I visited a company that runs electronic-warfare training ranges and builds its own field equipment. They want a fixed-wing electronic warfare drone: a petrol aircraft with folding wings, on a fixed runway undercarriage. This batch proves the airframe before the radio equipment goes in, so it flies a dead weight instead. They need 24 a year.

What they ask for:

- Payload 2.5 kg, and ten hours in the air on one filling.
- Span 3.6 m when open.
- Folded, with the undercarriage taken off, it must lie in their existing bay, 2,300 mm long and 400 mm wide inside.
- No more than 15.3 kg without fuel, payload included.
- Each wing must carry 250 N of lift, and each main wheel 790 N in a hard landing.
- Full control up to 30 m/s.
- At least 50 mm under the propeller when the aircraft stands level on its main wheels.
- One person frees the folded surfaces by hand, without tools. Each must then open by itself within 5 s and lock. They must also lock when folded, because the aircraft travels by truck.
- Petrol that leaks from the tank must not reach the batteries.
- Their chargers and spare packs are 7.4 V, so the aircraft runs on that.

Their own fitters will look after it in a field workshop. Payload and avionics must come out with ordinary hand tools, and a damaged wing end must be replaceable without scrapping the whole wing.

The maker is a small workshop for light metal and plastic parts. It has no laminating room and nobody trained to lay up composites.

# The design

**What the figures ask for**

I first assume 22 kg in flight, or 216 N. At a lift-to-drag ratio of 12 and 22 m/s, drag takes 18 × 22 = 400 W. A propeller at 65 per cent and the generator bring that to about 0.7 kW at the shaft. At 0.6 kg/kWh, ten hours burn 4.2 kg. The tank therefore holds 5.9 litres, or 4.4 kg.

A chord of 300 mm on 3.6 m gives 1.08 m² and a stall near 16 m/s at a lift coefficient of 1.3. With 250 N acting halfway out, each wing puts 250 × 0.9 = 225 N·m into its pivot.

**Getting 1.8 m of wing into the bay**

The spinner ends 661 mm ahead of the wing pivot. A wing that only swings aft makes 661 + 1,800 = 2,461 mm, too long for 2,300. Two folded wings side by side need 600 mm of width, so they must lie one above the other.

A second hinge halfway out would shorten them, but it stacks four wing thicknesses over the deck. I let the outer panel slide 450 mm over the inner wing instead. Folded length becomes 661 + 1,350 = 2,011 mm.

**One post, two levels**

Both wings turn on one hollow 35 mm post of 42CrMo4, 52 mm apart in height. Each milled 7075 hub runs on two flanged composite bushes. A stop post ends both swings, and a keyed plate between the hubs props it. An 8 mm index plunger in each hub drops into the post, open and folded. A lever in the root draws it by hand.

A motor could open the wings, but it would add gearing and control for one movement per flight. A gas traction spring does it. An extended wing of about 2.7 kg droops with 19 N·m, which loads the bushes by some 730 N each over 26 mm. At a friction of 0.1 they resist with about 2.6 N·m. The spring gives 72 N on a 68 mm arm, or 4.9 N·m, at its weakest point. On its wheels the aircraft stands 8 degrees nose up, so an opening wing also climbs, which takes up to another 2.6 N·m. That is too much with the panel out. With the panel still in, friction and climb together fall to about 3.8 N·m, so the wings open first and the panels after them. The gas spring's stroke of 153 mm at 0.1 m/s takes 1.5 s, and the same damping softens the stop.

**Spars that slide**

The inner spar is a 7075 tube, 32 × 1.2 mm. At the hub's mouth it sees 250 N × 0.8 m = 200 N·m on 862 mm³, or 232 MPa, against a yield of 503. The outer spar is 25 × 0.8 mm and runs inside it on two rings, 214 mm apart. The panel's 158 N acts 478 mm beyond the outer ring: 76 N·m on 357 mm³, or 212 MPa.

A long coil spring pushes the panel out with 17 N. The panel's 12 N of weight loads the rings with about 64 N, so friction takes some 6 N. A collar that slides on the inner skin takes the twist, and a 4 mm plunger latches the panel in and out. One M4 screw frees the panel from its spar, and its leads unplug at the wing's root, so a damaged wing end can be changed alone.

**Shells and skins without laminate**

At 24 aircraft a year, simple forming tools and cut sheet make sense; moulding dies do not. Hull and deck are thermoformed copolyester with a 1.3 mm wall, stiffened by laser-cut plywood frames. Wings and tailplane have 0.4 mm 5052 skins, bent at the nose and rolled. Each skin passes over glued ribs and closes on a spruce strip or spar at its rear. The inner 584 mm of each outer panel must pass over the inner wing, so it can have no ribs. Printed PA12 makes the sculpted roots, tips, cowls and fin.

**Tail and controls**

The tailplane halves fold forward on 12 mm stubs, and the fin folds forward into a slot in the deck. The fin goes 92 degrees, so that it dips away from the lower wing, and must fold before the wings. Pull springs open all three.

At 30 m/s the air presses with 550 Pa. On an aileron of 512 × 50 mm that is 14 N at 25 mm, or 0.35 N·m. The servos give 0.4 N·m continuously and 1 N·m at peak, through equal arms. Elevators and rudder need less.

**Propeller, engine and legs**

A bought 30 cm³ two-stroke of 2.8 kW drives a 483 mm propeller directly, at 3.2 N·m. It hangs on four rubber buffers, with wire tethers in case they tear. With the aircraft level and its legs unloaded, the runway is 305 mm below the shaft, which leaves 63 mm under the blades.

The main legs are 7075, 7 mm thick and 86 mm wide at the root. From wheel centre to base plate edge is 188.5 mm: 790 × 188.5 = 149 N·m on 702 mm³, or 212 MPa. The wheels spread under load and lengthen that lever. Legs of 6 mm would then reach an estimated 480 MPa, close to the yield of 503. 7 mm brings that down to 480 × (6/7)² = 353 MPa, still to be tested. The knees lie far enough out for the legs to clear the hull's edge by 0.8 mm. Bending to 36 mm inside stretches the outer face by 7 / 79 = 9 per cent, about all that hardened 7075 bears, so the legs are bent annealed and hardened to T6 afterwards.

**Petrol, current and leads**

The bladder lies in a printed case that drains through the belly. The case's front wall runs out to the skin and parts it from the batteries. A non-return valve in the vent keeps petrol from siphoning out.

Two 7.4 V packs feed the servos and the ignition separately. Seven servos can draw 14 A, so their switch is rated at 20 A DC. A belt-driven 120 W generator gives about 80 W in the cruise, and all rails take 77 W. That is too close for an estimate, so the output behind the regulator must be measured at cruise speed before release. If it falls short, a larger generator is needed.

Wing leads climb inside the post. A curly cord in its own conduit follows each sliding panel, and tail leads have a loop at each fold.

**Assembly and service**

Regulator, switches and fuel fittings go into the hull first, then the engine bay, then the centre section with post, legs and tank case. Tail gear, fin case and engine follow, and the deck closes it. The bladder and payload enter through the top hatch. Wheels, avionics, cowls and propeller come next, then the tail, and the holes that lock it open are reamed with each surface on its stop. The wings are stacked on the post last: right, stop plate, left, cap.

The payload is held by two bolts under the top hatch. Power board, autopilot and radio come out on the belly hatch, after six screws, and are then unplugged. The satellite receiver is taped to a frame beside that opening.

**Check against the brief**

- *Span:* met, 3.61 m over the swept tips.
- *Bay length:* met, 2,011 mm.
- *Bay width:* met, 386 mm over the folded tailplanes. The airspeed probe on the left tip would bring the total to 400, with no clearance, so it plugs into a socket and is pulled out by hand first. The 483 mm propeller is turned upright. It then reaches 144 mm below the belly, so the hull rests on blocks 150 mm high, and the whole takes some 490 mm of height. I don't know the bay's height, so I ask the buyer for it.
- *Mass:* missed. My estimate is 17.7 kg against 15.3. Metal skins and the large wing are the price of doing without laminate. I know no cheap way to save 2.4 kg, so I ask the buyer: will 17.7 kg do, or may laminated wings be bought in? A laminator must first say whether the two wings, now 5.4 kg, can lose that much.
- *Payload and 7.4 V:* the dead weight misses 2.5 kg. Less its bolt holes, the steel block of 90 × 100 × 35 mm has 311 cm³, or 2.45 kg, so it must become 36 mm thick. The voltage is met, as both packs give 7.4 V.
- *Ten hours:* to be tested. The fuel sum has almost no margin.
- *250 N a wing:* the spars hold by calculation; hub, post and glued joints need a load test. At 22 kg this lift is 2.3 g.
- *790 N a wheel:* missed until the knee's front edge is worked out. With 6 mm legs I would expect that edge to yield locally in a landing harder than 2 m/s. At 7 mm the estimated 353 MPa lies well below the yield of 503, but stiffer legs also reach 790 N in a softer landing. The 2 m/s limit and the front edge must therefore be worked out again, and the legs tested. Until then they need a look after any hard landing.
- *Propeller clearance:* met standing, 63 mm with the legs unloaded and an estimated 60 mm under 22 kg. At 2 m/s I estimate that the legs sink some 50 mm, and harder landings must be tail-low.
- *Control at 30 m/s:* servo torque suffices by estimate; to be flown.
- *Opening and locking by hand:* every fold has a lock at both ends. Wings, panels and tailplanes lock by themselves. The fin misses this, as its pin is pushed in by hand. A sprung plunger must replace it, and how to draw that from outside the deck has to be worked out. The panels must stay latched in until the wings are open. Times are to be tested.
- *Petrol and batteries:* missed. Liquid from a leaking tank stays behind the case's front wall, whose holes for leads and hose are closed with petrol-proof sealant. But the feed hose crosses the battery bay, in one piece without a joint. If it chafes through, petrol reaches the packs, so it must run in a petrol-proof outer tube that drains overboard, clear of the exhaust. That tube would be lowest at the firewall, over the throttle servo, and the way of its drain from there through the belly has to be worked out. The program below still shows the bare hose, the hand-pushed fin pin and the 35 mm dead weight, and I won't release it for building until all three are put right, the generator's output is measured, the legs' front edge is worked out and the buyer has answered on the mass.
- *Service:* met for avionics and wing ends. The payload comes out with hand tools too, but both gas springs lie over its hatch's screws and must first be unscrewed from the deck. The lower wing root leaves only 29 mm above the deck, so the right leg's screws and one hatch screw need short tools or the wing off.

design.py (build123d, millimetres) builds the pieces and their assembly, and ends with product, the parts list, where each made piece names the folder of its shop programs. Its other words: bodies: what moves as one, the first standing still; joins: how the copies of a body hold; joints: a tree, each at 0 in the pose drawn; stops: copies that meet at the end of a range; loops: pins that close a linkage; couples: gears, screws, belts and cables; rolls: how it runs on the floor; springs: their two ends; cables: drawn only; order: each copy with the way it comes from, and how far; show: about six seconds of the product at work; along: threaded on before the wire is fixed; yearly: how many are made in a year; spec: the ratings, loads, sizes and flows of such a product; drives: what moves each axis; tools: tool points with their payload; balances: it walks, flies, swims or balances; tolerances: datums, sizes and fits that matter, by piece. Part 1 of 6:

FILE: design.py
"""Folding-wing petrol drone on its runway undercarriage."""

import math
from functools import cache

from build123d import *


# Aircraft axes: X forward, Y to the left wing, Z up, from where the wing post crosses the thrust line.
# A wing's axes: X forward along the chord, Y along the span, Z up from the chord plane.
RIGHT, LEFT = SIDES = (-1, 1)
PITCH = 8  # nose up on the ground
BOND = 0.1  # bond line

SEAM_Z, SEAM_GAP, BELLY_Z, DECK_Z = -8, 0.18, -98, 58
FUSELAGE = (  # x, half width, top, bottom, shoulder radius, bilge radius
    (-900, 40, 23, BELLY_Z, 14, 22),
    (-876, 46, 24, BELLY_Z, 15, 24),
    (-750, 80, 31, BELLY_Z, 20, 40),
    (-600, 110, 37, BELLY_Z, 24, 50),
    (-460, 124, 41, BELLY_Z, 26, 55),
    (-320, 130, 43, BELLY_Z, 28, 55),
    (-200, 132, 50, BELLY_Z, 30, 55),
    (-60, 132, DECK_Z, BELLY_Z, 30, 55),
    (350, 132, DECK_Z, BELLY_Z, 30, 55),
    (385, 128, DECK_Z, -97, 32, 55),
    (430, 107, 57, -91, 36, 52),
    (475, 78, 55, -73, 41, 47),
    (524, 54, 51, -52, 44, 44),
)
DECK_LEAN, HULL_LEAN = 12, 5  # of the sides, from upright
TAIL_X, COWL_X, NOSE_X = -876, 350, 524
WALL, COWL_WALL, COWL_LIP = 1.3, 1.6, 16
FLOOR_Z = BELLY_Z + WALL
COWL_SCREW_X = 342
COWL_SCREWS = ((20, 0), (70, 0), (-HULL_LEAN, 30), (-12, 0), (-38, 0))  # slope of the skin's normal, shift up the side
CHIN_Z, CHIN_R, CHIN_X = -62, 28, (440, NOSE_X)  # clear of the spinner as the engine moves on its buffers
TOP_HATCH, BELLY_HATCH = (178, 220, 184), (-340, 224, 126)  # middle, length, width
HATCH_T, HATCH_LAP, HATCH_FRAME_T = 1.5, 13, 6
LEG_NOTCH_TOP, LEG_NOTCH_R, LEG_NOTCH_Y = 21, 12.5, 137  # a leg can be drawn out through its notch
SEAM_RAILS, SEAM_RAIL_Z, SEAM_RAIL_T = {"front": (58, 318), "middle": (-394, -58), "rear": (-804, -468)}, (-16, 6), 1  # they back the seam
SEAM_SCREW_X, SEAM_SCREW_Z = range(-374, -63, 62), 2
CONE_LIP, CONE_LIP_T, CONE_LIP_Z = 16, 3.2, (-72, 8)
DECK_RAIL_X, DECK_RAIL, DECK_RAIL_SLOPE = (25, 220), (8, 2), 82

# Frames, tank and bays
FIREWALL_X, FIREWALL_T = 320, 9
PIVOT_FRAME_X, FRAME_T, PLY = 50, 6, 3
BAY_FRAME_X, BAY_FRAME_T = -466, 4
DECK_STRINGER_Y, DECK_STRINGER_H = 22, 16
GROMMET_WALL, FIREWALL_HOLE, TETHER_HOLE, TETHER_AT = 2, 12, 3, (20, 72)
TANK_X, TANK_W, TANK_Z, TANK_R = (-190, 160), 160, (-86, 28), 22  # the case round a bladder of 5.9 litres, centred on the centre of gravity
TANK_FRAME_T, TANK_FRAME_TOP, TANK_PLAY = 4, -40, 0.2
TANK_WALL, TANK_MOUTH_X, TANK_MOUTH_W, TANK_PLATE_D, TANK_NIPPLE_Z, TANK_NIPPLE_R = 1, (84, 154), 104, 50, 37, (8, 26)
TANK_NECK_X, TANK_NIPPLES = sum(TANK_MOUTH_X) / 2, {"feed": 0, "vent": -90, "filler": 90}
VENT_VALVE_D, VENT_VALVE_L = 10, 18  # a non-return valve lets air out of the bladder and keeps petrol from siphoning after it
TANK_BARB_END = {name: TANK_NIPPLE_R[1] + (VENT_VALVE_L if name == "vent" else 0) for name in TANK_NIPPLES}
DRAIN_AT, DRAIN_Z = (-182, 12), (BELLY_Z - 2, TANK_Z[0] + TANK_WALL)
FILLER_X, FILLER_SHIFT, FILLER_D, FILLER_L, FILLER_SEAL_T = 100, 10, 10, 20, 1
DUCT_Y, DUCT_Z, DUCT_D = 103, -22, 26  # cable way beside the tank
TRAY_Z, TRAY_T, TRAY_W, TRAY_TAB, TRAY_TAB_Y = -70, 4, 220, 40, 45
BALLAST_X, BALLAST, BALLAST_BOLT_Y = 226, (90, 100, 35), 32
TEE_NUT, TEE_NUT_HOLE = dict(flange=19, t=1.3, barrel=7.7), 8
PACK_X, PACK_Y, PACK = 228, 78, (74, 38, 38)
STRAP_W, STRAP_T = 16, 1.5
SWITCH_X, SWITCH_SHIFT = 244, 24  # the ignition's power switch
FLIGHT_SWITCH_X, FLIGHT_SWITCH_SHIFT = 290, 20  # the servos' switch, ahead of the left pack and under the seam rail
TOGGLE_CASE, TOGGLE_BUSH_D, TOGGLE_BUSH_L, TOGGLE_HOLE, TOGGLE_NUT = (29, 17.5, 20), 12, 12, 12.2, (17, 4)  # it is a full-size toggle, bush M12 x 1
TOGGLE_LEVER_D, TOGGLE_LEVER_L, TOGGLE_PIVOT_Z, TOGGLE_TILT = (4, 6), 21.5, 8, 13
TOGGLE_LUG, TOGGLE_LUG_X = (0.8, 6.3, 8), {"board": 0, "pack": 9.5}
TOGGLE_KEY_X, TOGGLE_KEY, TOGGLE_KEY_HOLE = 9.5, (0.8, 2.4, 1.2), 3  # the tab of its locking ring keeps it from turning
DAMPER_H, DAMPER_PITCH = 15, (168, 76)
RACK, RACK_T = (188, 96), 2
RACK_Z = BELLY_Z + DAMPER_H
BOARD, BOARD_T, BOARD_R, BOARD_HOLES, BOARD_X, BOARD_LIFT = (84, 60), 1.6, 3, (76, 52), 32, 6
BOARD_PLUGS = {"battery": (34, -10), "ignition in": (34, 10), "ignition out": (22, 23), "autopilot": (-35, 0), "throttle": (7, 23),
               "left wing": (-7, 23), "left elevator": (-21, 23), "tail wheel": (21, -23), "right wing": (7, -23), "rudder": (-7, -23), "right elevator": (-21, -23)}
AUTOPILOT_X, AUTOPILOT, RADIO_X, RADIO = -36, (40, 72, 18), -76, (28, 54, 14)
GPS, GPS_Z = (36, 36, 12), 34
IGNITION, IGNITION_AT = (34, 46, 20), (77, -30)
REGULATOR, REGULATOR_X, REGULATOR_PLAY = (44, 40, 14), 290, 0.5  # it stands in a window in the belly, under the tray's slot
REGULATOR_PLUGS = {"generator": (14, 0), RIGHT: (-14, -10), LEFT: (-14, 10)}
SINK, SINK_FIN, SINK_FINS, SINK_FIN_PITCH = (53, 49, 1.5), (45, 1, 6), 5, 9  # its heat sink, sealed to the skin, lies in the slipstream
BELLY_Y, ANTENNA_X, STUB_X, VENT_X = -66, -162, -42, 78
BELLY_HOLES = ((ANTENNA_X, BELLY_Y, 6.5), (STUB_X, BELLY_Y, 6.5), (VENT_X, BELLY_Y, 4.1), (*DRAIN_AT, 4.1), (PIVOT_FRAME_X + FRAME_T + 3, 0, 4.1))  # the last two drain the tank's case and bay
SWITCH_HOLE, LEAD_PLUG = 6.2, (7, 24, 5)
VENT_PIPE, VENT_BEND_R, VENT_WALL = ((0, 0, 5), (0, 0, -21), (42, 0, -21)), 10, 0.5
ELBOW, ELBOW_Z, ELBOW_NIPPLE_X = (12, 10, 9), 7, 16

# Undercarriage
AXLE_X, AXLE_Z = 58, -255
STUB_D, STUB_L, STUB_PLAY = 12, 30, 0.06  # wheels and tailplanes turn on the same stub, clamped by an M6 bolt
WHEEL_D, WHEEL_W, WHEEL_HUB_D = 100, 27, 58
LEG_T, LEG_BEND_R, LEG_SPLAY = 7, 36, 33
LEG_ROOT_Y, LEG_KNEE_Y, LEG_FOOT_Y = 58, 108.2, 258  # inner end, and the corners of the mid-plane
LEG_X, LEG_FOOT_W, LEG_TAPER_FROM = (-47, 39), 32, 48
LEG_SCREWS, LEG_SCREW_WAY_D = ((-28, 66), (22, 66), (-4, 79)), 10  # from above, through the deck
LEG_LOAD = 790
HEIGHT = WHEEL_D / 2 - AXLE_X * math.sin(math.radians(PITCH)) - AXLE_Z * math.cos(math.radians(PITCH))
CASTOR_X, CASTOR_TRAIL, CASTOR_Z, WIRE_D, WIRE_BEND_R = -888, 24, (BELLY_Z, -58), 4, 8
TAIL_WHEEL_D, TAIL_WHEEL_W, COLLAR_D, COLLAR_W = 38, 14, 9, 5
STEER_Z, STEER_THROW, SAVER_D = -45, 30, 10  # a servo on the tail leg's axis steers it
TAIL_AXLE_Z = (TAIL_WHEEL_D / 2 - HEIGHT - (CASTOR_X - CASTOR_TRAIL) * math.sin(math.radians(PITCH))) / math.cos(math.radians(PITCH))
TAIL_LEG = ((0, 0, -50), (0, 0, -111), (-CASTOR_TRAIL, 27, TAIL_AXLE_Z), (-CASTOR_TRAIL, -14, TAIL_AXLE_Z))

# Engine, propeller and their drives
CYLINDER_X, FIN_D, ENGINE_FINS, ENGINE_FIN_Z, ENGINE_FIN_PITCH = 425, 94, 7, 60, 10
ENGINE_X, ENGINE_NOSE_X, ENGINE_BOLTS = 378, 490, 60  # rear flange, four M5 on a square
BUFFER_H, BUFFER_PITCH, ENGINE_PLATE_T = 15, (92, 68), 4
ENGINE_PLATE_X = FIREWALL_X + FIREWALL_T + BUFFER_H
ENGINE_SPACER_L = ENGINE_X - ENGINE_PLATE_X - ENGINE_PLATE_T
SHAFT_D, DRIVER_X, BACKPLATE_X, PROP_X, PROP_HUB = 10, 498, 527, 549, 28
PROP_D, PROP_POSE = 483, -25
PROP_BLADE = ((14, 34, 24, 62), (45, 38, 16, 42), (80, 46, 10, 27), (125, 49, 7, 18), (170, 44, 5.5, 13.5), (210, 36, 4, 11), (232, 29, 3, 10), (PROP_D / 2, 22, 2.4, 9.5))  # radius, chord, thickness, angle
SPINNER_D, SPINNER_TIP_X, SPINNER_SCREW_X = 104, 661, 650
BELT_X, DRIVE_PULLEY_D, GENERATOR_PULLEY_D, GENERATOR_Z = 505, 46, 21, -58  # outside diameters
BELT_W, BELT_H, BELT_ANGLE, GROOVE_FLOOR = 3, 2, 60, 0.4  # V-belt of section 3M
BELT_TAKE_UP, SLOT_WASHER = 3, (7, 3.2, 0.5)  # the generator slides this far each way in its slots, to fit and tension the belt
GUARD_X, GUARD_T, GUARD_R = 492, 1.2, 29  # a web in the cowl keeps fingers from the belt
DRIVER_SCREW_Z, PULLEY_SCREW_Z = 20, 14.5
BRACKET_T, BRACKET_SCREW_Y, GENERATOR_SCREW_Y = 4, 15, 12.5
SILENCER_AT, SILENCER_D, SILENCER_GAP = (385, -62), 38, 8
WRAP_T, GENERATOR_L = 2, 42
FUEL_AT = (66, 10)
FILTER_AT, FILTER_D = (80, 96), 58
THROTTLE_X, THROTTLE_Y, THROTTLE_ROD, THROTTLE_TURN = 402, 85, 115, 37.5

# Wing pivot
SWEEP = 5.5
FOLD = 90 - SWEEP
BASE_Z, BASE_T, BASE_W, BASE_SCREW_Y = 40, 8, 176, (-80, -32, 32, 80)
BASE_TOP, BASE_SCREW_DEPTH = BASE_Z + BASE_T, 11
POST_D, POST_PLAY, POST_BORE, POST_FLANGE_D, POST_FLANGE_T, POST_BOLT_CIRCLE = 35, 0.04, 30.5, 66, 4, 54  # 35 f7
POST_WINDOW, POST_WINDOW_FLOOR, POST_WAIST_BORE, POST_FOOT_BORE = 8, 10, 27, 31.5  # the wall is thickest where the wings bend it
CAP_THREAD, CAP_PITCH, CAP_D, CAP_H, CAP_PLUG = 32, 1.5, 44, 11, 10
CAP_SPANNER, CAP_PIN, CAP_BORE, CAP_BORE_TOP = 30, (4, 4), 25, 6
BUSH_OD, BUSH_L, BUSH_FLANGE_D, BUSH_T, BUSH_OVERSIZE = 39, 16, 47, 2, 0.06
HUB_H, HUB_R, HUB_STUB, HUB_END, HUB_REAR = 40, 26, 47, 100, 40
STOP_X, STOP_D, STOP_TOP, STOP_TOMMY_D, STOP_TOMMY_Z = 40, 12, 156, 4, 14
STOP_PLATE_T, STOP_PLATE_R, STOP_EAR_R, STOP_EAR_HOLE, STOP_KEYS, KEY_HOLE = 8, 25, 8.5, 12.3, (145, 180, 215), 4.2
END_FLOAT, LOWER_WING_Z = 0.3, 103
WING_Z = {RIGHT: LOWER_WING_Z, LEFT: LOWER_WING_Z + HUB_H + 2 * BUSH_T + END_FLOAT + STOP_PLATE_T}
ANCHOR, LUG_T = (98, 64), 18  # the spring's post on the hub
HOOK_Z, DECK_ANCHOR, DECK_HOOK_Z = 128, (312, 82), 78
STRUT = dict(tube=15, rod=4, length=208, eye=15, eye_w=5, ball=11.1, ball_w=9)  # gas traction spring: 72 N on an arm of 68 holds each wing open with 4.9 N m
STRUT_POST_D, STRUT_POST_HOLE = 10, 10.5
ANCHOR_BLOCK, ANCHOR_SCREW_Z, ANCHOR_THREAD = (16, 16, 28), 17, 11
PEDESTAL_D, PEDESTAL_HOLE, THRUST_D = 98, 99, 40
POST_DOWEL, POST_DOWEL_AT = (4, 10), (-POST_BOLT_CIRCLE / 2, 0)
LOCK, LOCK_HOLE, LOCK_SPANNER_D = dict(body=12, thread=20, pin=8, travel=8, flats=12, hexagon=7), 8.05, 19
LOCK_EYE = (6, 9, 2.5)  # stem, its length, and the hole for the cord
LEVER_PIN, LEVER_ARM, LEVER_L, LEVER_W, LEVER_T, LEVER_TURN = (3, 20), 14, 62, 9, 3, 35  # draws the lock with a quarter of the force, and stands out until it is home
LEVER_WASHER, LEVER_GAP = (8, 3.2, 1), 0.75  # a felt washer, squeezed into this gap, keeps it from flapping
CABLE_WAY_X, CABLE_WAY_Y, CABLE_WAY_D, HUB_CABLE_D, HUB_CABLE_END, ROOT_PLUG_Y = 30, 13.5, 10, 22, 36, 82
HUB_SOCKET_D, HUB_CHAMFER, HUB_LEAD_IN = 32.2, 2, 1  # leaves a bond line round the spar
LEAD_BUSH, LEAD_BUSH_AT = (CABLE_WAY_D - BOND, 8.4, 8), (18, 45)  # one lines each way: along X, and along Y
HUB_CORNER_HOLE, HUB_CORNER_PITCH, HUB_CORNER_DEPTH = 7, (30, 30), 52

# Wing. Each side of a section: (radius, angle of the normal at the arc's end, flat after it), then the last radius.
WING_FOIL = dict(front=162, back=-138, upper=((7, 42, 1), (26, 62, 1), (100, 77, 1), (280, 90, 1)), upper_r=640,
                 lower=((7, 48, 1), (16, 76, 1), (110, 86, 1), (500, 90, 1)), lower_r=1900)
SKIN, EDGE = 0.4, 0.5  # sheet, and half the trailing edge
INNER = 2  # the inner wing lies this far inside the outer panel's section
SPAR_X, SPAR_Z = 60, 7
WING_LIFT = 250
ROOT_END, FAIRING_END, INNER_END, INNER_TIP = -52, 195, 750, 786
PANEL_ROOT, PANEL_END, WING_TIP, SLIDE = 652, 1790, 1800, 450
COLLAR_LIP, COLLAR_L, COLLAR_FLANGE = 2.5, 13, 4
INNER_SPAR, INNER_SPAR_D, INNER_SPAR_WALL, SPAR_SCREW_Y = (45, 755), 32, 1.2, 58
OUTER_SPAR, OUTER_SPAR_D, OUTER_SPAR_WALL = (520, 1350), 25, 0.8
RING_L, BAND_W, BAND_T, BAND_PLAY, PANEL_BUFFER_T = 18, 12, 1, 0.2, 3  # the spars are closed, and the air that passes the bands brakes the panel
STRINGER_X, STRINGER = (110, 80, 40, 6, -28), (3, 6)  # under the inner wing's upper skin
CONDUIT_AT, CONDUIT_D, CONDUIT_WALL, CURLY_CORD_D = (-40, 5.5), 17, 0.4, 14
SOCKET_Y, SOCKET_WALL, PANEL_SCREW_Y, PANEL_SCREW_Z, PANEL_SCREW_WAY_D = (INNER_TIP + SLIDE, 1364), 1, 1340, -9.5, 9  # one screw frees the panel from its spar
BLISTER_AT, BLISTER, SKIN_SCREW_Y = (-45, 1335), (26, 12, 7), range(1676, 1776, 33)
INNER_RIBS, OUTER_RIBS, NOSE_RIBS = (330, 470, 610), (INNER_TIP + SLIDE + PLY / 2, 1270), (1360, 1650)
SLIDE_SPRING = dict(wire=1.3, outer=20.5, active_coils=110, free_length=1250)  # 17 N with the panel out, 31 N with it in
GUIDE_D, GUIDE_L, CUP_L, LINER_WALL, LINER_FLANGE = 17, 260, 242, 0.8, 4  # the spring runs on a guide and in a cup
PLUNGER, PLUNGER_KNOB = dict(body=8, thread=15, pin=4, travel=4, flats=10, hexagon=5), (18, 17)  # latches the panels and locks the tailplanes
LATCH_Y, LATCH_GAP, LATCH_HOLE = 770, 1, 5
CORD_D, CORD_X, CORD_Y, CORD_HOLE, CORD_POST_D = 1.5, -24, 62, 3, 8  # the release cords
AILERON, AILERON_X, AILERON_HINGES, AILERON_SERVO_Y = (1276, 1788), -88, (1300, 1530, 1764), 1465
AILERON_NOTCH = AILERON[0] - 2
SERVO_RIB, SERVO_RIB_T, SERVO_WINDOW_X, COVER_Z, AILERON_PLUG_AT = (1445, 1503), 1.6, (-57, 7), -4.5, (6, 1492, 7)
ROOT_STATIONS = (0, 0.005, 0.02, 0.05, 0.1, 0.17, 0.26, 0.36, 0.48, 0.6, 0.72, 0.86, 1)  # parts of the chord
ROOT_SECTION = {  # front, back, heights above and below the chord plane at those stations
    LEFT: (172, -128, (0, 4.5, 9.5, 15.5, 22, 27, 30, 31, 31, 30.5, 29.5, 25, 18), (0, 4, 7.5, 11, 13.5, 15, 15.5, 15.5, 15.5, 15.5, 15.5, 15.5, 15)),
    RIGHT: (86, -82, (0, 7, 14, 21, 26, 29, 30.5, 31, 31, 30.5, 29, 24, 14), (0, 4, 8, 11.5, 13.5, 14.5, 14.5, 14.5, 14.5, 14.5, 14.5, 14, 12)),
}
ROOT_BLEND = {LEFT: (85, 175), RIGHT: (98, 165)}
ROOT_BLOCK_X, ROOT_BLOCK_Z, ROOT_BLOCK_END, ROOT_BLOCK_R, FAIRING_WALL = (-85, 89), (-15.5, 32), 103, 30, 1
ROOT_BACK = {RIGHT: ROOT_BLOCK_X[0], LEFT: ROOT_SECTION[LEFT][1]}
FAIRING_PADS, FAIRING_PAD_D = ((SPAR_X, 47), (SPAR_X, 85), (12, 38)), 10
BUMPER_Y, BUMPER_X, BUMPER_WALL = (118, 182), 128, 2.5
ANTENNA_PLATE_X, ANTENNA_PLATE_Y, ANTENNA_FEED, ANTENNA_FEED_D = -60, (1522, 1652), (-54, 1587), 4

# Servos, linkages and hinges
SERVO_X, SERVO_T, SERVO_H, SERVO_LUG, SPLINE_D, SPLINE_H = (-7, 23), 10, 32, 6, 5.9, 4.5
SERVO_SCREWS = (SERVO_X[0] - SERVO_LUG / 2, SERVO_X[1] + SERVO_LUG / 2)
ARM_R, ARM_Z, ARM_T, BALL_W, LINK_L, LINK_THREAD, PUSHROD = 17, 2.5, 3, 5.5, 17, 7, 55
LINK_Z = ARM_Z + ARM_T + BALL_W / 2
AILERON_SERVO_Z = 3  # the ailerons are worked from below
HINGE_GAP, HINGE_D, HINGE_L, REAR_SPAR_W = 2.5, 3, 14, 9
HORN_PEGS, PEG_HOLE = (-13, -24), 4
THROW, RUDDER_THROW = 20, 25

# Tailplane, from its pivot
TAIL_PIVOT, TAIL_Z = (-950, 50), 53
TAIL_SIDE = ((2.5, 55, 1), (12, 74, 1), (70, 84, 1), (250, 90, 20))
TAIL_FOIL = dict(front=35, back=-143, upper=TAIL_SIDE, upper_r=700, lower=TAIL_SIDE, lower_r=700)
TAIL_ROOT, TAIL_SKIN, TAIL_TIP = -22, (66, 610), 625
ELEVATOR, ELEVATOR_X, ELEVATOR_HINGES, ELEVATOR_SERVO_Y = (-10, 608), -100, (85, 335, 585), 24
TAIL_SPAR, TAIL_SPAR_D, TAIL_SPAR_WALL, TAIL_RIBS = (14, 400), 10, 1, (220, 390)
TAIL_PLATE_Z, TAIL_PLATE_T, TAIL_LOBE_R, TAIL_ANCHOR_X, TAIL_HOOK_Z = 27, 5, 28, -852, 38
TAIL_PLATE_TOP = TAIL_PLATE_Z + TAIL_PLATE_T
TAIL_BUSH, TAIL_BOSS_D, TAIL_FOOT_W = dict(bore=STUB_D, wall=1, length=12, flange=20), 22, 19
TAIL_CIRCLE_R, TAIL_DOWEL = 22, (4, 24)  # spring dowel, lock and stops lie on one circle
TAIL_LOCK_ANGLES, TAIL_STOP_ANGLE = (160, 70), 33  # open and folded; each stop lies this far beyond
TAIL_LOCK_HOLES = (4, 4.7)  # the first is H7, sized last: reamed at assembly through the lock's seat, with the tailplane on its stop
TAIL_BOLT_HOLE = 6.1  # close, as these bolts place the pivot and its stops
TAIL_CRANK = TAIL_CIRCLE_R * math.cos(math.radians(45))
TAIL_SPRING = dict(wire=1, outer=8, active_coils=50, free_length=61)
TAIL_POST, POST_TOMMY_D, POST_TOMMY_Z = (TAIL_HOOK_Z - TAIL_PLATE_TOP, 5, 4), 1.5, 2.3  # height of the hook, length and size of the thread; a pin through it tightens it
TAIL_PLATE_SCREWS, TAIL_DUCT_X, COUNTERSINK = (-900, -882, -864), -935, 6.8
TAIL_DUCT_D, TAIL_LEAD_X, TAIL_PLUG_AT, RUDDER_PLUG_AT = 14, -33, (-4, -1.5), (-908, -12)
TAIL_LOOP_H = 25  # each elevator's lead arches over its pivot
TAIL_CELLS = (((-86, -61), (-8, 100)), ((-59, -13), (60, 100)), ((7, 30), (24, 100)), ((14, 30), (-6, 24)), ((-59, -40), (-30, 14)))  # x and y

# Fin, from its pivot
FIN_PIVOT, FIN_FOLD = (-850, 11), 92  # folded, it dips away from the lower wing
FIN_ROOT, FIN_TOP, FIN_FRONT, FIN_BACK, FIN_T = TAIL_PLATE_TOP - FIN_PIVOT[1], 369, (105, 45), -77, (17, 12)
FIN_SHAPE = (0, 0.2, 0.4, 0.6, 0.78, 0.92, 1, 1, 0.92, 0.78, 0.6, 0.34, 0.07)  # thickness at the root stations
RUDDER_AT, RUDDER_RAKE, RUDDER_L, RUDDER_NOSE, RUDDER_PIN = (-24, 57), 3, 292, (5.2, 3.9), (3, 24)
TANG_T, TANG_R, TANG_ARM, TANG_X, TANG_TOP = 6, 14, (-20, -22), (14, 42), 130
CASE_Y, CHEEK_T, FIN_SLEEVE_D = 12, 6, 8
FIN_SLOT_X, FIN_SLOT_Y, FIN_SLOT_R = -472, CASE_Y + 0.2, 5
CHEEK_HOLE, CHEEK_THREAD, CHEEK_WINDOW, TANG_EYE = 4.1, 8, (1, -26, 22), 3
FIN_STOP = Vector(TANG_X[1] + FIN_SLEEVE_D / 2, 12).rotate(Axis.Z, -FIN_FOLD)
FIN_BOLTS = ((0, 0), (FIN_STOP.X, FIN_STOP.Y), (-14, -92))  # pivot, folded stop, spring anchor
FIN_PIN, FIN_PIN_AT, FIN_PIN_Y = (5, 80, 6), (14.5, -7.5), 56.5  # diameter, grip and tip
FIN_PIN_HOLES, FIN_BOLT_WAY_D = {"cheek": 5, "tang": 5, "case": 5.5, "deck": 7}, 10  # cheeks and tang are H7, sized last: reamed in line at assembly, with the fin on each stop
FIN_GUIDE_L, FIN_GUIDE_MOUTH = 35, 9.5  # leads the pin from the deck to the case
FIN_SPRING = dict(wire=1.2, outer=10, active_coils=38, free_length=58)

# Standard parts: thread to (head diameter, head height, key), and nuts to (flats, height)
CAP_HEAD = {3: (5.5, 3, 2.5), 4: (7, 4, 3), 5: (8.5, 5, 4), 6: (10, 6, 5)}
BUTTON_HEAD = {3: (5.7, 1.65, 2), 4: (7.6, 2.2, 2.5)}
LARGE_WASHER = {4: (12, 4.3, 1), 6: (18, 6.4, 1.6)}  # outside, bore, thickness
PAN_HEAD = {2.2: (4.2, 1.8), 2.9: (5.5, 2.4)}
LOCK_NUT = {4: (7, 5), 6: (10, 7)}
PILOT = {2.2: 1.75, 2.9: 2.3}
CLEAR = {2.2: 2.4, 2.9: 3.2, 3: 3.4, 4: 4.5, 5: 5.5, 6: 6.6}

UP, DOWN = (Align.CENTER, Align.CENTER, Align.MIN), (Align.CENTER, Align.CENTER, Align.MAX)
CUT, KEEP = Mode.SUBTRACT, Mode.INTERSECT


def sin(angle):
    return math.sin(math.radians(angle))


def cos(angle):
    return math.cos(math.radians(angle))


def tan(angle):
    return math.tan(math.radians(angle))


def at(origin, z=(0, 0, 1), x=None):
    return Location(Plane(origin=origin, x_dir=x, z_dir=z))


def block(x, y, z):
    """A box between two values along each axis."""
    x, y, z = sorted(x), sorted(y), sorted(z)
    return Solid.make_box(x[1] - x[0], y[1] - y[0], z[1] - z[0], Plane((x[0], y[0], z[0])))


def rod(d, start, end):
    """A cylinder from point to point."""
    way = Vector(end) - Vector(start)
    return Solid.make_cylinder(d / 2, way.length, Plane(origin=start, z_dir=way))


def spun(profile, axis=Axis.Z):
    """A body of revolution through (radius, length) corners."""
    with BuildPart(mode=Mode.PRIVATE) as body:
        with BuildSketch(Plane.XZ if axis == Axis.Z else Plane.XY):
            Polygon(*[(r, h) if axis == Axis.Z else (h, r) for r, h in profile], align=None)
        revolve(axis=axis)
    return body.part


def outline(corners):
    """A face through (x, y) or (x, y, radius) corners."""
    with BuildSketch(mode=Mode.PRIVATE) as shape:
        Polygon(*[c[:2] for c in corners], align=None)
        for corner in corners:
            if len(corner) > 2:
                fillet(shape.vertices().sort_by_distance((*corner[:2], 0))[0], corner[2])
    face = shape.sketch.face()
    return face if face.normal_at().Z > 0 else -face


def corners_of(pitch):
    return [(i * pitch[0] / 2, j * pitch[1] / 2) for i in (-1, 1) for j in (-1, 1)]


def handed(part, side):
    """Pieces are drawn for the left side; the right one is their mirror image."""
    with BuildPart(mode=Mode.PRIVATE) as piece:
        add(part if side == LEFT else part.mirror(Plane.XZ))
    return piece.part


# ---------------------------------------------------------------- sections of wings and fuselage

def foil_arcs(foil, upper):
    """One side of a section from the nose: (centre x, centre height, radius, from angle, to angle) of each arc."""
    x, h, start, arcs = foil["front"], 0, 0, []
    for radius, end, flat in foil["upper" if upper else "lower"]:
        cx, ch = x - radius * cos(start), h - radius * sin(start)
        arcs.append((cx, ch, radius, start, end))
        x, h, start = cx + radius * cos(end) - flat * sin(end), ch + radius * sin(end) + flat * cos(end), end
    radius = foil["upper_r" if upper else "lower_r"]
    run, rise = foil["back"] - x, EDGE - (h - radius)
    end = math.degrees(math.atan2(rise, run) - math.acos(radius / math.hypot(run, rise)))
    return arcs + [(x, h - radius, radius, start, end)]


def foil_height(foil, x, upper, inset=0):
    """The height of the surface at x, negative underneath."""
    for cx, ch, radius, start, end in foil_arcs(foil, upper):
        r = radius - inset
        if x > cx + r * cos(start) + 1e-9:
            angle = start
            break
        if x >= cx + r * cos(end):
            return (ch + math.sqrt(max(r * r - (x - cx) ** 2, 0))) * (1 if upper else -1)
        angle = end
    return (ch + (r - (x - cx) * cos(angle)) / sin(angle)) * (1 if upper else -1)


def foil_end(foil, inset, thickness):
    """Where the inset section has thinned to this much."""
    x = foil["back"]
    a, b = (foil_height(foil, p, True, inset) - foil_height(foil, p, False, inset) for p in (x, x + 1))
    return x + (thickness - a) / (b - a)


def foil_face(foil, inset=0, back=None):
    """The section, inset all round and cut square at the back."""
    full, edges, ends = foil_end(foil, inset, BOND), [], []
    for upper, way in ((True, 1), (False, -1)):
        last = None
        for cx, ch, radius, start, end in foil_arcs(foil, upper):
            a, m, b = (Vector(cx + (radius - inset) * cos(t), way * (ch + (radius - inset) * sin(t))) for t in (start, (start + end) / 2, end))
            edges += ([Edge.make_line(last, a)] if last else []) + [Edge.make_three_point_arc(a, m, b)]
            last = b
        ends.append(Vector(full, foil_height(foil, full, upper, inset)))
        edges.append(Edge.make_line(last, ends[-1]))
    face = Face(Wire([*edges, Edge.make_line(*ends)]))
    face = face if face.normal_at().Z > 0 else -face
    return face if back is None else (face & Face.make_rect(1000, 200, Plane((back + 500, 0, 0)))).face()


def span_of(face, y):
    """A section drawn out along the span."""
    return Solid.extrude(Plane.XZ.offset(-y[0]) * face, (0, y[1] - y[0], 0))


def fuselage_row(x):
    """Half width, top, bottom and corner radii at x, on curves that never overshoot the rows."""
    rates = [[(v - u) / (b[0] - a[0]) for u, v in zip(a, b)] for a, b in zip(FUSELAGE, FUSELAGE[1:])]
    slopes = [rates[0], *([2 * p * q / (p + q) if p * q > 0 else 0 for p, q in zip(a, b)] for a, b in zip(rates, rates[1:])), rates[-1]]
    k = min(max(sum(row[0] <= x for row in FUSELAGE) - 1, 0), len(rates) - 1)
    h = FUSELAGE[k + 1][0] - FUSELAGE[k][0]
    t = (x - FUSELAGE[k][0]) / h
    return [(1 + 2 * t) * (1 - t) ** 2 * a + t * (1 - t) ** 2 * h * p + t * t * (3 - 2 * t) * b + t * t * (t - 1) * h * q
            for a, b, p, q in zip(FUSELAGE[k], FUSELAGE[k + 1], slopes[k], slopes[k + 1])][1:]


def shell_corner(x, upper):
    """Centre and radius of the shoulder or bilge, the side's lean, and +1 or -1 for deck or hull."""
    half, top, bottom, shoulder, bilge = fuselage_row(x)
    radius, lean, way, level = (shoulder, DECK_LEAN, 1, top) if upper else (bilge, HULL_LEAN, -1, bottom)
    z = level - way * radius
    return half - abs(z - SEAM_Z) * tan(lean) - radius / cos(lean), z, radius, lean, way


def shell_section(x, upper, inset=0, past=0):
    """Deck or hull across X, as (y, z): a flat, two round corners and two leaning sides, run on past the seam."""
    y, z, radius, lean, way = shell_corner(x, upper)
    arc = [Vector(y + (radius - inset) * cos(a), z + way * (radius - inset) * sin(a)) for a in (lean, (lean + 90) / 2, 90)]
    rim = SEAM_Z - way * past
    foot = Vector(arc[0].X + abs(arc[0].Y - rim) * tan(lean), rim)
    far = [Vector(-p.X, p.Y) for p in (*arc[::-1], foot)]
    return Wire([Edge.make_line(foot, arc[0]), Edge.make_three_point_arc(*arc), Edge.make_line(arc[2], far[0]),
                 Edge.make_three_point_arc(*far[:3]), Edge.make_line(*far[2:]), Edge.make_line(far[3], foot)])


@cache
def shell_body(upper, inset=0, past=0, x=(TAIL_X - 20, COWL_X + 20), step=42):
    count = round((x[1] - x[0]) / step)
    stations = [x[0] + (x[1] - x[0]) * k / count for k in range(count + 1)]
    straight_on = lambda s: min(s, COWL_X) if x[0] < 0 else s
    return Solid.make_loft([Plane.YZ.offset(s) * shell_section(straight_on(s), upper, inset, past) for s in stations])


def shell_spot(x, slope, shift, side):
    """A place on the skin, with Z along its normal."""
    y, z, radius, _, _ = shell_corner(x, slope > 0)
    return at((x, side * (y + radius * cos(slope) - shift * sin(slope)), z + radius * sin(slope) + shift * cos(slope)), (0, side * cos(slope), sin(slope)), (1, 0, 0))


def frame_face(x, inset=WALL + 2 * BOND):
    with BuildSketch(mode=Mode.PRIVATE) as frame:
        for upper in (True, False):
            face = Face(shell_section(x, upper, inset))
            add(face if face.normal_at().Z > 0 else -face)
    return frame.sketch


def cowl_spots(upper):
    return [shell_spot(COWL_SCREW_X, slope, shift, side) for slope, shift in COWL_SCREWS if (slope > 0) == upper for side in SIDES]


def switch_spot():
    return shell_spot(SWITCH_X, -HULL_LEAN, SWITCH_SHIFT, LEFT)


def flight_switch_spot():
    return shell_spot(FLIGHT_SWITCH_X, -HULL_LEAN, FLIGHT_SWITCH_SHIFT, LEFT)


def switch_holes():
    return [(switch_spot(), SWITCH_HOLE), (flight_switch_spot(), TOGGLE_HOLE), (flight_switch_spot() * Pos(TOGGLE_KEY_X, 0, 0), TOGGLE_KEY_HOLE)]


def filler_spot():
    return shell_spot(FILLER_X, -HULL_LEAN, FILLER_SHIFT, LEFT)


def skin_y(x, z, inset=0):
    """The half width on the flat side, next to the seam."""
    lean = DECK_LEAN if z > SEAM_Z else HULL_LEAN
    return fuselage_row(x)[0] - abs(z - SEAM_Z) * tan(lean) - inset / cos(lean)


def seam_section(x, z, thickness):
    levels, outer, inner = (z[0], SEAM_Z, z[1]), WALL + 1.4 * BOND, WALL + 2 * BOND + thickness
    return outline([(skin_y(x, level, outer), level) for level in levels] + [(skin_y(x, level, inner), level) for level in levels[::-1]])


def seam_strip(x, z, thickness=SEAM_RAIL_T):
    """A strip that lies across the seam, inside the left skin."""
    count = max(round((x[1] - x[0]) / 30), 3)
    return Solid.make_loft([Plane.YZ.offset(s) * seam_section(s, z, thickness).outer_wire() for s in (x[0] + (x[1] - x[0]) * k / count for k in range(count + 1))])


def seam_spots(side):
    taper = lambda x: (skin_y(x + 1, SEAM_SCREW_Z) - skin_y(x - 1, SEAM_SCREW_Z)) / 2
    return [at((x, side * skin_y(x, SEAM_SCREW_Z), SEAM_SCREW_Z), (-taper(x), side, tan(DECK_LEAN))) for x in SEAM_SCREW_X]


def hatch_screws(hatch):
    _, length, width = hatch
    return [(x, side * (width - HATCH_LAP) / 2) for x in (12 - length / 2, 0, length / 2 - 12) for side in SIDES]


def hatch_opening(hatch):
    return outline([(x, y, 10) for x, y in (corners_of((hatch[1] - 2 * HATCH_LAP, hatch[2] - 2 * HATCH_LAP))[k] for k in (0, 2, 3, 1))])


def regulator_window():
    length, width = (size + 2 * REGULATOR_PLAY for size in REGULATOR[:2])
    return outline([(REGULATOR_X + x, y, 3 + REGULATOR_PLAY) for x, y in (corners_of((length, width))[k] for k in (0, 2, 3, 1))])


# ---------------------------------------------------------------- fuselage

def shell(upper):
    with BuildPart(mode=Mode.PRIVATE) as skin:
        add(shell_body(upper))
        add(shell_body(upper, WALL, 4), mode=CUT)
        add(block((TAIL_X + BOND, COWL_X - BOND), (-200, 200), (SEAM_Z + SEAM_GAP / 2, 200) if upper else (SEAM_Z - SEAM_GAP / 2, -200)), mode=KEEP)
        with Locations(*cowl_spots(upper)):
            Cylinder(CLEAR[2.9] / 2, 8, mode=CUT)
    return skin.part


@cache
def make_hull():
    with BuildPart() as hull:
        add(shell(False))
        with BuildSketch(Plane((BELLY_HATCH[0], 0, BELLY_Z))):
            add(hatch_opening(BELLY_HATCH))
            with Locations(*hatch_screws(BELLY_HATCH)):
                Circle(CLEAR[2.9] / 2)
        extrude(amount=5, both=True, mode=CUT)
        with BuildSketch(Plane.XY.offset(BELLY_Z)):
            add(regulator_window())
        extrude(amount=5, both=True, mode=CUT)
        for x, y, d in BELLY_HOLES:
            with Locations((x, y, BELLY_Z)):
                Cylinder(d / 2, 10, mode=CUT)
        for place, d in switch_holes():
            with Locations(place):
                Cylinder(d / 2, 8, mode=CUT)
        with Locations(filler_spot()):
            Cylinder(FILLER_D / 2 + BOND, 8, mode=CUT)
    return hull.part


DECK_SIDE_HOLES = ((FIN_PIVOT, FIN_BOLT_WAY_D), ((FIN_PIVOT[0] + FIN_PIN_AT[0], FIN_PIVOT[1] + FIN_PIN_AT[1]), FIN_PIN_HOLES["deck"]))


def fin_slot():
    return outline([(TAIL_X - 20, -FIN_SLOT_Y), (FIN_SLOT_X, -FIN_SLOT_Y, FIN_SLOT_R), (FIN_SLOT_X, FIN_SLOT_Y, FIN_SLOT_R), (TAIL_X - 20, FIN_SLOT_Y)])


@cache
def make_deck():
    with BuildPart() as deck:
        add(shell(True))
        with BuildSketch():
            Circle(PEDESTAL_HOLE / 2)
            add(fin_slot())
            with Locations((TOP_HATCH[0], 0)):
                add(hatch_opening(TOP_HATCH))
            with Locations(*[(TOP_HATCH[0] + x, y) for x, y in hatch_screws(TOP_HATCH)]):
                Circle(CLEAR[2.9] / 2)
            with Locations(*[(DECK_ANCHOR[0], side * DECK_ANCHOR[1]) for side in SIDES]):
                Circle(STRUT_POST_HOLE / 2)
            with Locations(*[(x, side * y) for x, y in LEG_SCREWS for side in SIDES]):
                Circle(LEG_SCREW_WAY_D / 2)
        extrude(amount=DECK_Z + 5, mode=CUT)
        with Locations(*seam_spots(RIGHT), *seam_spots(LEFT)):
            Cylinder(CLEAR[2.2] / 2, 8, mode=CUT)
        with BuildSketch(Plane.XY.offset(LEG_NOTCH_TOP)):  # the legs leave here
            with Locations(*[(sum(LEG_X) / 2, side * LEG_NOTCH_Y) for side in SIDES]):
                SlotCenterToCenter(LEG_X[1] - LEG_X[0] - 4, 2 * LEG_NOTCH_R)
        extrude(amount=SEAM_Z - LEG_NOTCH_TOP - 1, mode=CUT)
        for (x, z), d in DECK_SIDE_HOLES:  # on the left, for the fin's bolt and its pin
            add(rod(d, (x, 2 * CASE_Y, z), (x, 100, z)), mode=CUT)
    return deck.part


@cache
def make_seam_rail(kind, side):
    """Bonded into the deck, it leads it into the hull and laps their seam.."""
    with BuildPart() as rail:
        add(seam_strip(SEAM_RAILS[kind], SEAM_RAIL_Z))
        if kind == "middle":
            with Locations(*[place * Pos(0, 0, -WALL - SEAM_RAIL_T) for place in seam_spots(LEFT)]):
                Cylinder(2.75, 5, align=DOWN)
                Cylinder(PILOT[2.2] / 2, 12, mode=CUT)
    return handed(rail.part, side)


@cache
def make_deck_stringer():
    back, front = BAY_FRAME_X + BAY_FRAME_T + BOND, -PIVOT_FRAME_X - FRAME_T - BOND
    top = [(x, fuselage_row(x)[1] - WALL - 2 * BOND) for x in (back + (front - back) * k / 16 for k in range(17))]
    with BuildPart() as stringer:
        with BuildSketch():
            add(outline([*top, *[(x, z - DECK_STRINGER_H) for x, z in top[::-4]]]))
        extrude(amount=PLY)
    return stringer.part


@cache
def make_belly_keel():
    with BuildPart() as keel:
        add(block((TANK_X[0], -PIVOT_FRAME_X - FRAME_T - BOND), (FLOOR_Z + BOND, TANK_Z[0] - TANK_PLAY), (0, PLY)))
    return keel.part


@cache
def make_deck_rail():
    with BuildPart() as rail:
        Box(DECK_RAIL_X[1] - DECK_RAIL_X[0], *DECK_RAIL, align=UP)
    return rail.part


def chin(inset):
    r = CHIN_R - inset
    with BuildPart(mode=Mode.PRIVATE) as pod:
        with BuildSketch(Plane.XY.offset(CHIN_Z)):
            add(outline([(CHIN_X[0] + inset, 0), (CHIN_X[1] - inset, 0), (CHIN_X[1] - inset, r, 13 - inset), (CHIN_X[0] + inset, r - 4)]))
        revolve(axis=Axis((0, 0, CHIN_Z), (1, 0, 0)))
    return pod.part.rotate(Axis((0, 0, CHIN_Z), (1, 0, 0)), 90)


def cowl(upper):
    """Half a cowl, with the lip that slides into the fuselage, the belt's guard and the bosses for its screws."""
    lip, nose = WALL + 2 * BOND, dict(x=(COWL_X - 2, NOSE_X + 2), step=11)
    with BuildPart(mode=Mode.PRIVATE) as half:
        add(shell_body(upper, **nose))
        if not upper:
            add(chin(0))
        add(shell_body(upper, COWL_WALL, 4, **nose), mode=CUT)
        if not upper:
            add(chin(COWL_WALL), mode=CUT)
        add(block((COWL_X - 9, COWL_X), (-200, 200), (-200, 200)), mode=CUT)
        add(block((NOSE_X, NOSE_X + 9), (-200, 200), (CHIN_Z + 9, 200)), mode=CUT)
        for x, inset in (((COWL_X - COWL_LIP, COWL_X), lip), ((COWL_X, COWL_X + 3), 0.8)):
            ring = Face(shell_section(COWL_X, upper, inset)) - Face(shell_section(COWL_X, upper, lip + COWL_WALL, 4))
            add(Solid.extrude(Plane.YZ.offset(x[0]) * ring.face(), (x[1] - x[0], 0, 0)))
        with BuildSketch(Plane.YZ.offset(GUARD_X)):
            add(frame_face(GUARD_X, COWL_WALL / 2))
            with Locations((0, SEAM_Z)):
                Rectangle(400, 100, align=(Align.CENTER, Align.MAX if upper else Align.MIN), mode=CUT)
            with Locations((0, GENERATOR_Z)):
                SlotCenterToCenter(-2 * GENERATOR_Z, 2 * GUARD_R, rotation=90, mode=CUT)
        extrude(amount=-GUARD_T)
        for spot in cowl_spots(upper):
            with Locations(spot * Pos(0, 0, -2.2)):
                Cylinder(4, 9, align=DOWN)
                Cylinder(PILOT[2.9] / 2, 20, mode=CUT)
    return half.part


@cache
def make_upper_cowl():
    with BuildPart() as top:
        add(cowl(True))
        with BuildSketch(Plane.XY.offset(20)):  # open to the rear, round the cylinder and the intake
            r = FIN_D / 2 + 2
            with Locations((CYLINDER_X, 0)):
                Circle(r)
            add(outline([(COWL_X - 30, -r), (CYLINDER_X, -r), (CYLINDER_X, 0), (418, 0), (418, 77, 14), (COWL_X - 30, 77)]))
        extrude(amount=DECK_Z, mode=CUT)
    return top.part


@cache
def make_lower_cowl():
    with BuildPart() as bottom:
        add(cowl(False))
        with BuildSketch(Plane.XY.offset(-70)):  # open to the rear, round the silencer
            with Locations((SILENCER_AT[0] - 40, SILENCER_AT[1])):
                SlotCenterToCenter(80, SILENCER_D + 2 * SILENCER_GAP)
        extrude(amount=-40, mode=CUT)
    return bottom.part

@cache
def make_tail_cone():
    def wedge(inset, front):
        side = [(front, 40), (-944 + inset, 40), (-944 + inset, 19 + inset / 2), (-914 + inset / 2, 1 + inset), (TAIL_X - 6 + inset, -11 + inset), (TAIL_X - 6 + inset, -110), (front, -110)]
        with BuildPart(mode=Mode.PRIVATE) as body:
            with BuildSketch(Plane.YZ.offset(front)):
                add(frame_face(TAIL_X, inset))
            extrude(amount=-80)
            with BuildSketch(Plane.XZ):
                add(outline(side))
            extrude(amount=60, both=True, mode=KEEP)
        return body.part

    with BuildPart() as cone:
        add(wedge(0, TAIL_X))
        add(wedge(2, TAIL_X + 1), mode=CUT)
        with BuildSketch(Plane.YZ.offset(TAIL_X)):  # a ring carries two lips that are bonded into the fuselage
            add(frame_face(TAIL_X, 1))
            add(frame_face(TAIL_X, 3.4), mode=CUT)
        extrude(amount=-3)
        for side in SIDES:
            add(handed(seam_strip((TAIL_X - 2, TAIL_X + CONE_LIP), CONE_LIP_Z, CONE_LIP_T), side))
        for y in SERVO_SCREWS:  # for the steering servo
            add(rod(5.6, (TAIL_X - 5, y, STEER_Z + SERVO_H / 2), (CASTOR_X + 1, y, STEER_Z + SERVO_H / 2)))
            add(rod(PILOT[2.2], (TAIL_X - 3, y, STEER_Z + SERVO_H / 2), (CASTOR_X, y, STEER_Z + SERVO_H / 2)), mode=CUT)
        add(rod(9, (CASTOR_X, SERVO_X[1] - 3, STEER_Z + SERVO_H), (CASTOR_X, SERVO_X[1] - 3, 0)), mode=CUT)  # its lead's way
        add(rod(12, (CASTOR_X + 0.5, 0, CASTOR_Z[0]), (CASTOR_X + 0.5, 0, CASTOR_Z[1])))
        add(block((CASTOR_X, TAIL_X - 5), (-5, 5), (CASTOR_Z[0] + 1, CASTOR_Z[1])))
        add(rod(WIRE_D + 0.3, (CASTOR_X, 0, CASTOR_Z[0]), (CASTOR_X, 0, CASTOR_Z[1])), mode=CUT)
        add(block((-906, TAIL_X), (-CASE_Y - 0.3, CASE_Y + 0.3), (12, 40)), mode=CUT)  # the fin's cheeks
        add(rod(TAIL_DUCT_D, (TAIL_DUCT_X + 1, 0, 20), (TAIL_DUCT_X + 1, 0, 40)), mode=CUT)
    return cone.part


@cache
def make_hatch(hatch):
    with BuildPart() as cover:
        with BuildSketch():
            RectangleRounded(hatch[1], hatch[2], 12)
            with Locations(*hatch_screws(hatch)):
                Circle(CLEAR[2.9] / 2, mode=CUT)
            if hatch == BELLY_HATCH:
                with Locations(*corners_of(DAMPER_PITCH)):
                    Circle(CLEAR[4] / 2, mode=CUT)
        extrude(amount=HATCH_T)
    return cover.part


@cache
def make_hatch_frame(hatch):
    with BuildPart() as frame:
        with BuildSketch():
            RectangleRounded(hatch[1], hatch[2], 12)
            add(hatch_opening(hatch), mode=CUT)
            with Locations(*hatch_screws(hatch)):
                Circle(PILOT[2.9] / 2, mode=CUT)
        extrude(amount=HATCH_FRAME_T)
    return frame.part


def tray_slots(height=TRAY_T + 2 * BOND):
    with BuildSketch(mode=Mode.PRIVATE) as slots:
        with Locations(*[(side * TRAY_TAB_Y, TRAY_Z - BOND + height / 2) for side in SIDES]):
            Rectangle(TRAY_TAB + 2 * BOND, height)
    return slots.sketch


FIREWALL_WAYS = ((0, 0), (104, -40), FUEL_AT)  # for the engine's leads, the ignition lead and the fuel hose, each in a sealed grommet


@cache
def make_firewall():
    with BuildPart() as wall:
        with BuildSketch():
            add(frame_face(FIREWALL_X))
            add(tray_slots(FIREWALL_T), mode=CUT)
            with Locations(*corners_of(BUFFER_PITCH)):
                Circle(CLEAR[6] / 2, mode=CUT)
            with Locations(*[(side * DECK_ANCHOR[1], DECK_Z - WALL - ANCHOR_SCREW_Z) for side in SIDES]):
                Circle(CLEAR[4] / 2, mode=CUT)
            with Locations((THROTTLE_Y + LINK_Z, ARM_R - 2)):
                Circle(9, mode=CUT)
            with Locations(*FIREWALL_WAYS):
                Circle(FIREWALL_HOLE / 2, mode=CUT)
            with Locations(*corners_of(TETHER_AT)):
                Circle(TETHER_HOLE / 2, mode=CUT)
        extrude(amount=FIREWALL_T)
    return wall.part


@cache
def make_pivot_frame():
    with BuildPart() as frame:
        with BuildSketch():
            add(frame_face(0))
            with Locations((0, sum(TANK_Z) / 2)):
                RectangleRounded(TANK_W + 2 * TANK_PLAY, TANK_Z[1] - TANK_Z[0] + 2 * TANK_PLAY, TANK_R, mode=CUT)
            with Locations(*[(y, BASE_Z + BASE_T / 2) for y in BASE_SCREW_Y]):
                Circle(CLEAR[4] / 2, mode=CUT)
            with Locations(*[(side * DUCT_Y, DUCT_Z) for side in SIDES]):
                Circle(DUCT_D / 2, mode=CUT)
            with Locations((0, TANK_Z[1])):  # the wings' leads pass over the tank
                RectangleRounded(30, 22, 5, mode=CUT)
        extrude(amount=FRAME_T)
    return frame.part


@cache
def make_tank_frame():
    with BuildPart() as frame:
        with BuildSketch():
            add(frame_face(0))
            with Locations((0, TANK_FRAME_TOP + 100)):
                Rectangle(400, 200, mode=CUT)
            add(tray_slots(), mode=CUT)
            with Locations((0, (TANK_FRAME_TOP + TRAY_Z + TRAY_T) / 2)):
                SlotOverall(190, 12, mode=CUT)
            with Locations(*[(side * TRAY_TAB_Y, (FLOOR_Z + TRAY_Z) / 2) for side in SIDES]):
                SlotOverall(70, 12, mode=CUT)
        extrude(amount=TANK_FRAME_T)
    return frame.part


@cache
def make_bay_frame():
    with BuildPart() as frame:
        with BuildSketch():
            add(frame_face(BAY_FRAME_X))
            with Locations(*[(side * 62, -28) for side in SIDES]):
                RectangleRounded(78, 96, 30, mode=CUT)
        extrude(amount=BAY_FRAME_T)
    return frame.part


@cache
def make_case_side():  # the fin folds between two of these
    with BuildPart() as side:
        with BuildSketch():
            stations = [TAIL_X + (BAY_FRAME_X - TAIL_X) * k / 8 for k in range(8, -1, -1)]
            add(outline([(TAIL_X, FLOOR_Z + BOND), (BAY_FRAME_X, FLOOR_Z + BOND), *[(x, fuselage_row(x)[1] - WALL - 2 * BOND) for x in stations]]))
            with Locations(*[(x, -34) for x in (-765, -650, -535)]):
                RectangleRounded(98, 94, 24, mode=CUT)
            with Locations(*[(FIN_PIVOT[0] + x, FIN_PIVOT[1] + z) for x, z in FIN_BOLTS]):
                Circle(CLEAR[4] / 2, mode=CUT)
            with Locations(DECK_SIDE_HOLES[1][0]):
                Circle(FIN_PIN_HOLES["case"] / 2, mode=CUT)
        extrude(amount=PLY)
    return side.part


@cache
def make_payload_tray():
    back, tabs = TANK_X[1] + TANK_PLAY + TANK_FRAME_T, TRAY_TAB_Y + TRAY_TAB / 2 + 4
    with BuildPart() as tray:
        with BuildSketch():
            half = [(back, tabs), (PACK_X - PACK[0] / 2, TRAY_W / 2), (PACK_X + PACK[0] / 2, TRAY_W / 2), (PACK_X + PACK[0] / 2 + 20, tabs), (FIREWALL_X, tabs)]
            add(outline([*half, *[(x, -y) for x, y in half[::-1]]]))
            with Locations(*[((back - TANK_FRAME_T + FIREWALL_X + FIREWALL_T) / 2, side * TRAY_TAB_Y) for side in SIDES]):
                Rectangle(FIREWALL_X + FIREWALL_T - back + TANK_FRAME_T, TRAY_TAB)
            with Locations(((back + FIREWALL_X) / 2, 0)):
                SlotOverall(132, 30, mode=CUT)
            with Locations(*[(BALLAST_X, side * BALLAST_BOLT_Y) for side in SIDES]):
                Circle(TEE_NUT_HOLE / 2, mode=CUT)
            with Locations(*[(PACK_X, side * (PACK_Y + k * (PACK[1] / 2 + 2))) for side in SIDES for k in (-1, 1)]):
                Rectangle(STRAP_W + 2, 4, mode=CUT)
        extrude(amount=TRAY_T)
    return tray.part


@cache
def make_tee_nut(flange, t, barrel):
    with BuildPart() as nut:
        add(spun([(3, -t), (flange / 2, -t), (flange / 2, 0), (barrel / 2, 0), (barrel / 2, 9 - t), (3, 9 - t)]))
    return nut.part


@cache
def make_ballast():
    with BuildPart() as weight:
        Box(*BALLAST, align=UP)
        with Locations(*[(0, side * BALLAST_BOLT_Y) for side in SIDES]):
            Cylinder(TEE_NUT_HOLE / 2, BALLAST[2], align=UP, mode=CUT)
    return weight.part


@cache
def make_avionics_rack():
    with BuildPart() as rack:
        with BuildSketch():
            RectangleRounded(*RACK, 8)
            with Locations(*corners_of(DAMPER_PITCH)):
                Circle(CLEAR[4] / 2, mode=CUT)
            with Locations(*[(BOARD_X + x, y) for x, y in corners_of(BOARD_HOLES)]):
                Circle(1.5, mode=CUT)
            with Locations((BOARD_X, 0)):
                RectangleRounded(62, 48, 8, mode=CUT)
            with Locations((AUTOPILOT_X, 0), (RADIO_X + 2, 0)):
                RectangleRounded(22, 42, 6, mode=CUT)
            with Locations(*[(0, side * RACK[1] / 2) for side in SIDES]):
                SlotOverall(DAMPER_PITCH[0] - 20, 22, mode=CUT)
        extrude(amount=RACK_T)
    return rack.part


@cache
def make_power_board():
    with BuildPart() as board:
        with BuildSketch():
            RectangleRounded(*BOARD, BOARD_R)
            with Locations(*corners_of(BOARD_HOLES)):
                Circle(1.6, mode=CUT)
        extrude(amount=BOARD_T)
    return board.part


def tank_body(inset):
    body = block((TANK_X[0] + inset, TANK_X[1] - inset), (inset - TANK_W / 2, TANK_W / 2 - inset), (TANK_Z[0] + inset, TANK_Z[1] - inset))
    return body.fillet(TANK_R - inset, body.edges().filter_by(Axis.X))


@cache
def make_tank_case():
    """Holds the bladder, and drains what leaks. Its front wall runs out to the skin and parts the fuel from the batteries.."""
    hatch, rail = TOP_HATCH[2] / 2, skin_y(0, SEAM_RAIL_Z[0], WALL + 4 * BOND + SEAM_RAIL_T)
    with BuildPart() as case:
        add(tank_body(0))
        with BuildSketch(Plane.YZ.offset(TANK_X[1])):
            add(frame_face(0))
            with Locations((0, DECK_Z)):  # it meets the hatch and its frame
                Rectangle(2 * (hatch + 2 * BOND), 2 * (WALL + HATCH_FRAME_T + 3 * BOND), mode=CUT)
            with Locations((0, DECK_Z - 2 * BOND)):
                Rectangle(2 * (hatch - HATCH_LAP - 2 * BOND), 10, align=(Align.CENTER, Align.MAX))
            for side in SIDES:  # and the seam rails
                low, high, top = SEAM_RAIL_Z[0] - 2 * BOND, SEAM_RAIL_Z[1], skin_y(0, SEAM_RAIL_Z[1], WALL + 4 * BOND + SEAM_RAIL_T)
                add(outline([(side * y, z) for y, z in ((rail, low), (140, low), (140, high + 10), (top, high + 10), (top, high), (rail, SEAM_Z + 3))]), mode=CUT)
            with Locations(*[(side * DUCT_Y, DUCT_Z) for side in SIDES]):  # sealed round the leads
                Circle(DUCT_D / 2 - 2, mode=CUT)
            with Locations((0, TANK_NIPPLE_Z)):
                Circle(2.75, mode=CUT)
        extrude(amount=-TANK_WALL)
        add(tank_body(TANK_WALL), mode=CUT)
        with BuildSketch(Plane((TANK_NECK_X, 0, TANK_Z[1]))):  # the bladder goes in and out here, rolled up
            RectangleRounded(TANK_MOUTH_X[1] - TANK_MOUTH_X[0], TANK_MOUTH_W, 12)
        extrude(amount=-2 * TANK_WALL, mode=CUT)
        add(rod(WIRE_D + BOND, (*DRAIN_AT, DRAIN_Z[0]), (*DRAIN_AT, DRAIN_Z[1] + 1)), mode=CUT)
    return case.part


@cache
def make_tank():
    """A bladder, drawn full. Each hose, of 3 mm bore, is wired onto its barb. The clunk and the inside of the vent's valve are left out.."""
    inner, top = TANK_NIPPLE_R[0], TANK_Z[1] - TANK_WALL
    with BuildPart() as tank:
        add(tank_body(TANK_WALL))
        add(tank_body(TANK_WALL + 0.5), mode=CUT)
        with Locations((TANK_NECK_X, 0, top - 0.5)):
            Cylinder(TANK_PLATE_D / 2, 4, align=UP)
        for name, angle in TANK_NIPPLES.items():
            outer = TANK_BARB_END[name]
            with Locations(Pos(TANK_NECK_X, 0, TANK_NIPPLE_Z) * Rot(0, 0, angle)):
                add(rod(8, (inner, 0, top - TANK_NIPPLE_Z), (inner, 0, 4)))
                add(spun([(0, inner), (1.8, inner), (1.8, outer - 4), (2.3, outer - 4), (1.6, outer), (0, outer)], Axis.X))
                if name == "vent":
                    add(rod(VENT_VALVE_D, (inner + 6, 0, 0), (inner + 6 + VENT_VALVE_L, 0, 0)))
                add(rod(2.4, (inner, 0, 0), (outer, 0, 0)), mode=CUT)
                add(rod(3, (inner, 0, top - 1 - TANK_NIPPLE_Z), (inner, 0, 2)), mode=CUT)
    return tank.part


@cache
def make_filler_valve():
    r = FILLER_D / 2
    with BuildPart() as valve:
        add(spun([(2, 3), (r + 2, 3), (r + 3, 2), (r + 3, 0), (r, 0), (r, 8 - FILLER_L), (1.8, 8 - FILLER_L), (1.8, 4 - FILLER_L), (2.3, 4 - FILLER_L), (1.6, -FILLER_L),
                  (1.2, -FILLER_L), (1.2, -4), (2, -4)]))
    return valve.part


@cache
def make_vent_elbow():  # carries the vent pipe and takes its hose
    with BuildPart() as elbow:
        with Locations((0, 0, WALL + BOND)):
            Box(*ELBOW, align=UP)
        fillet(elbow.edges().filter_by(Axis.Z), 2)
        add(rod(WIRE_D, (0, 0, ELBOW_Z), (ELBOW_NIPPLE_X, 0, ELBOW_Z)))
        add(rod(WIRE_D + 2 * BOND, (0, 0, 0), VENT_PIPE[0]), mode=CUT)
        add(rod(3, (0, 0, 0), (0, 0, ELBOW_Z + 1.5)), mode=CUT)
        add(rod(2, (0, 0, ELBOW_Z), (ELBOW_NIPPLE_X, 0, ELBOW_Z)), mode=CUT)
    return elbow.part
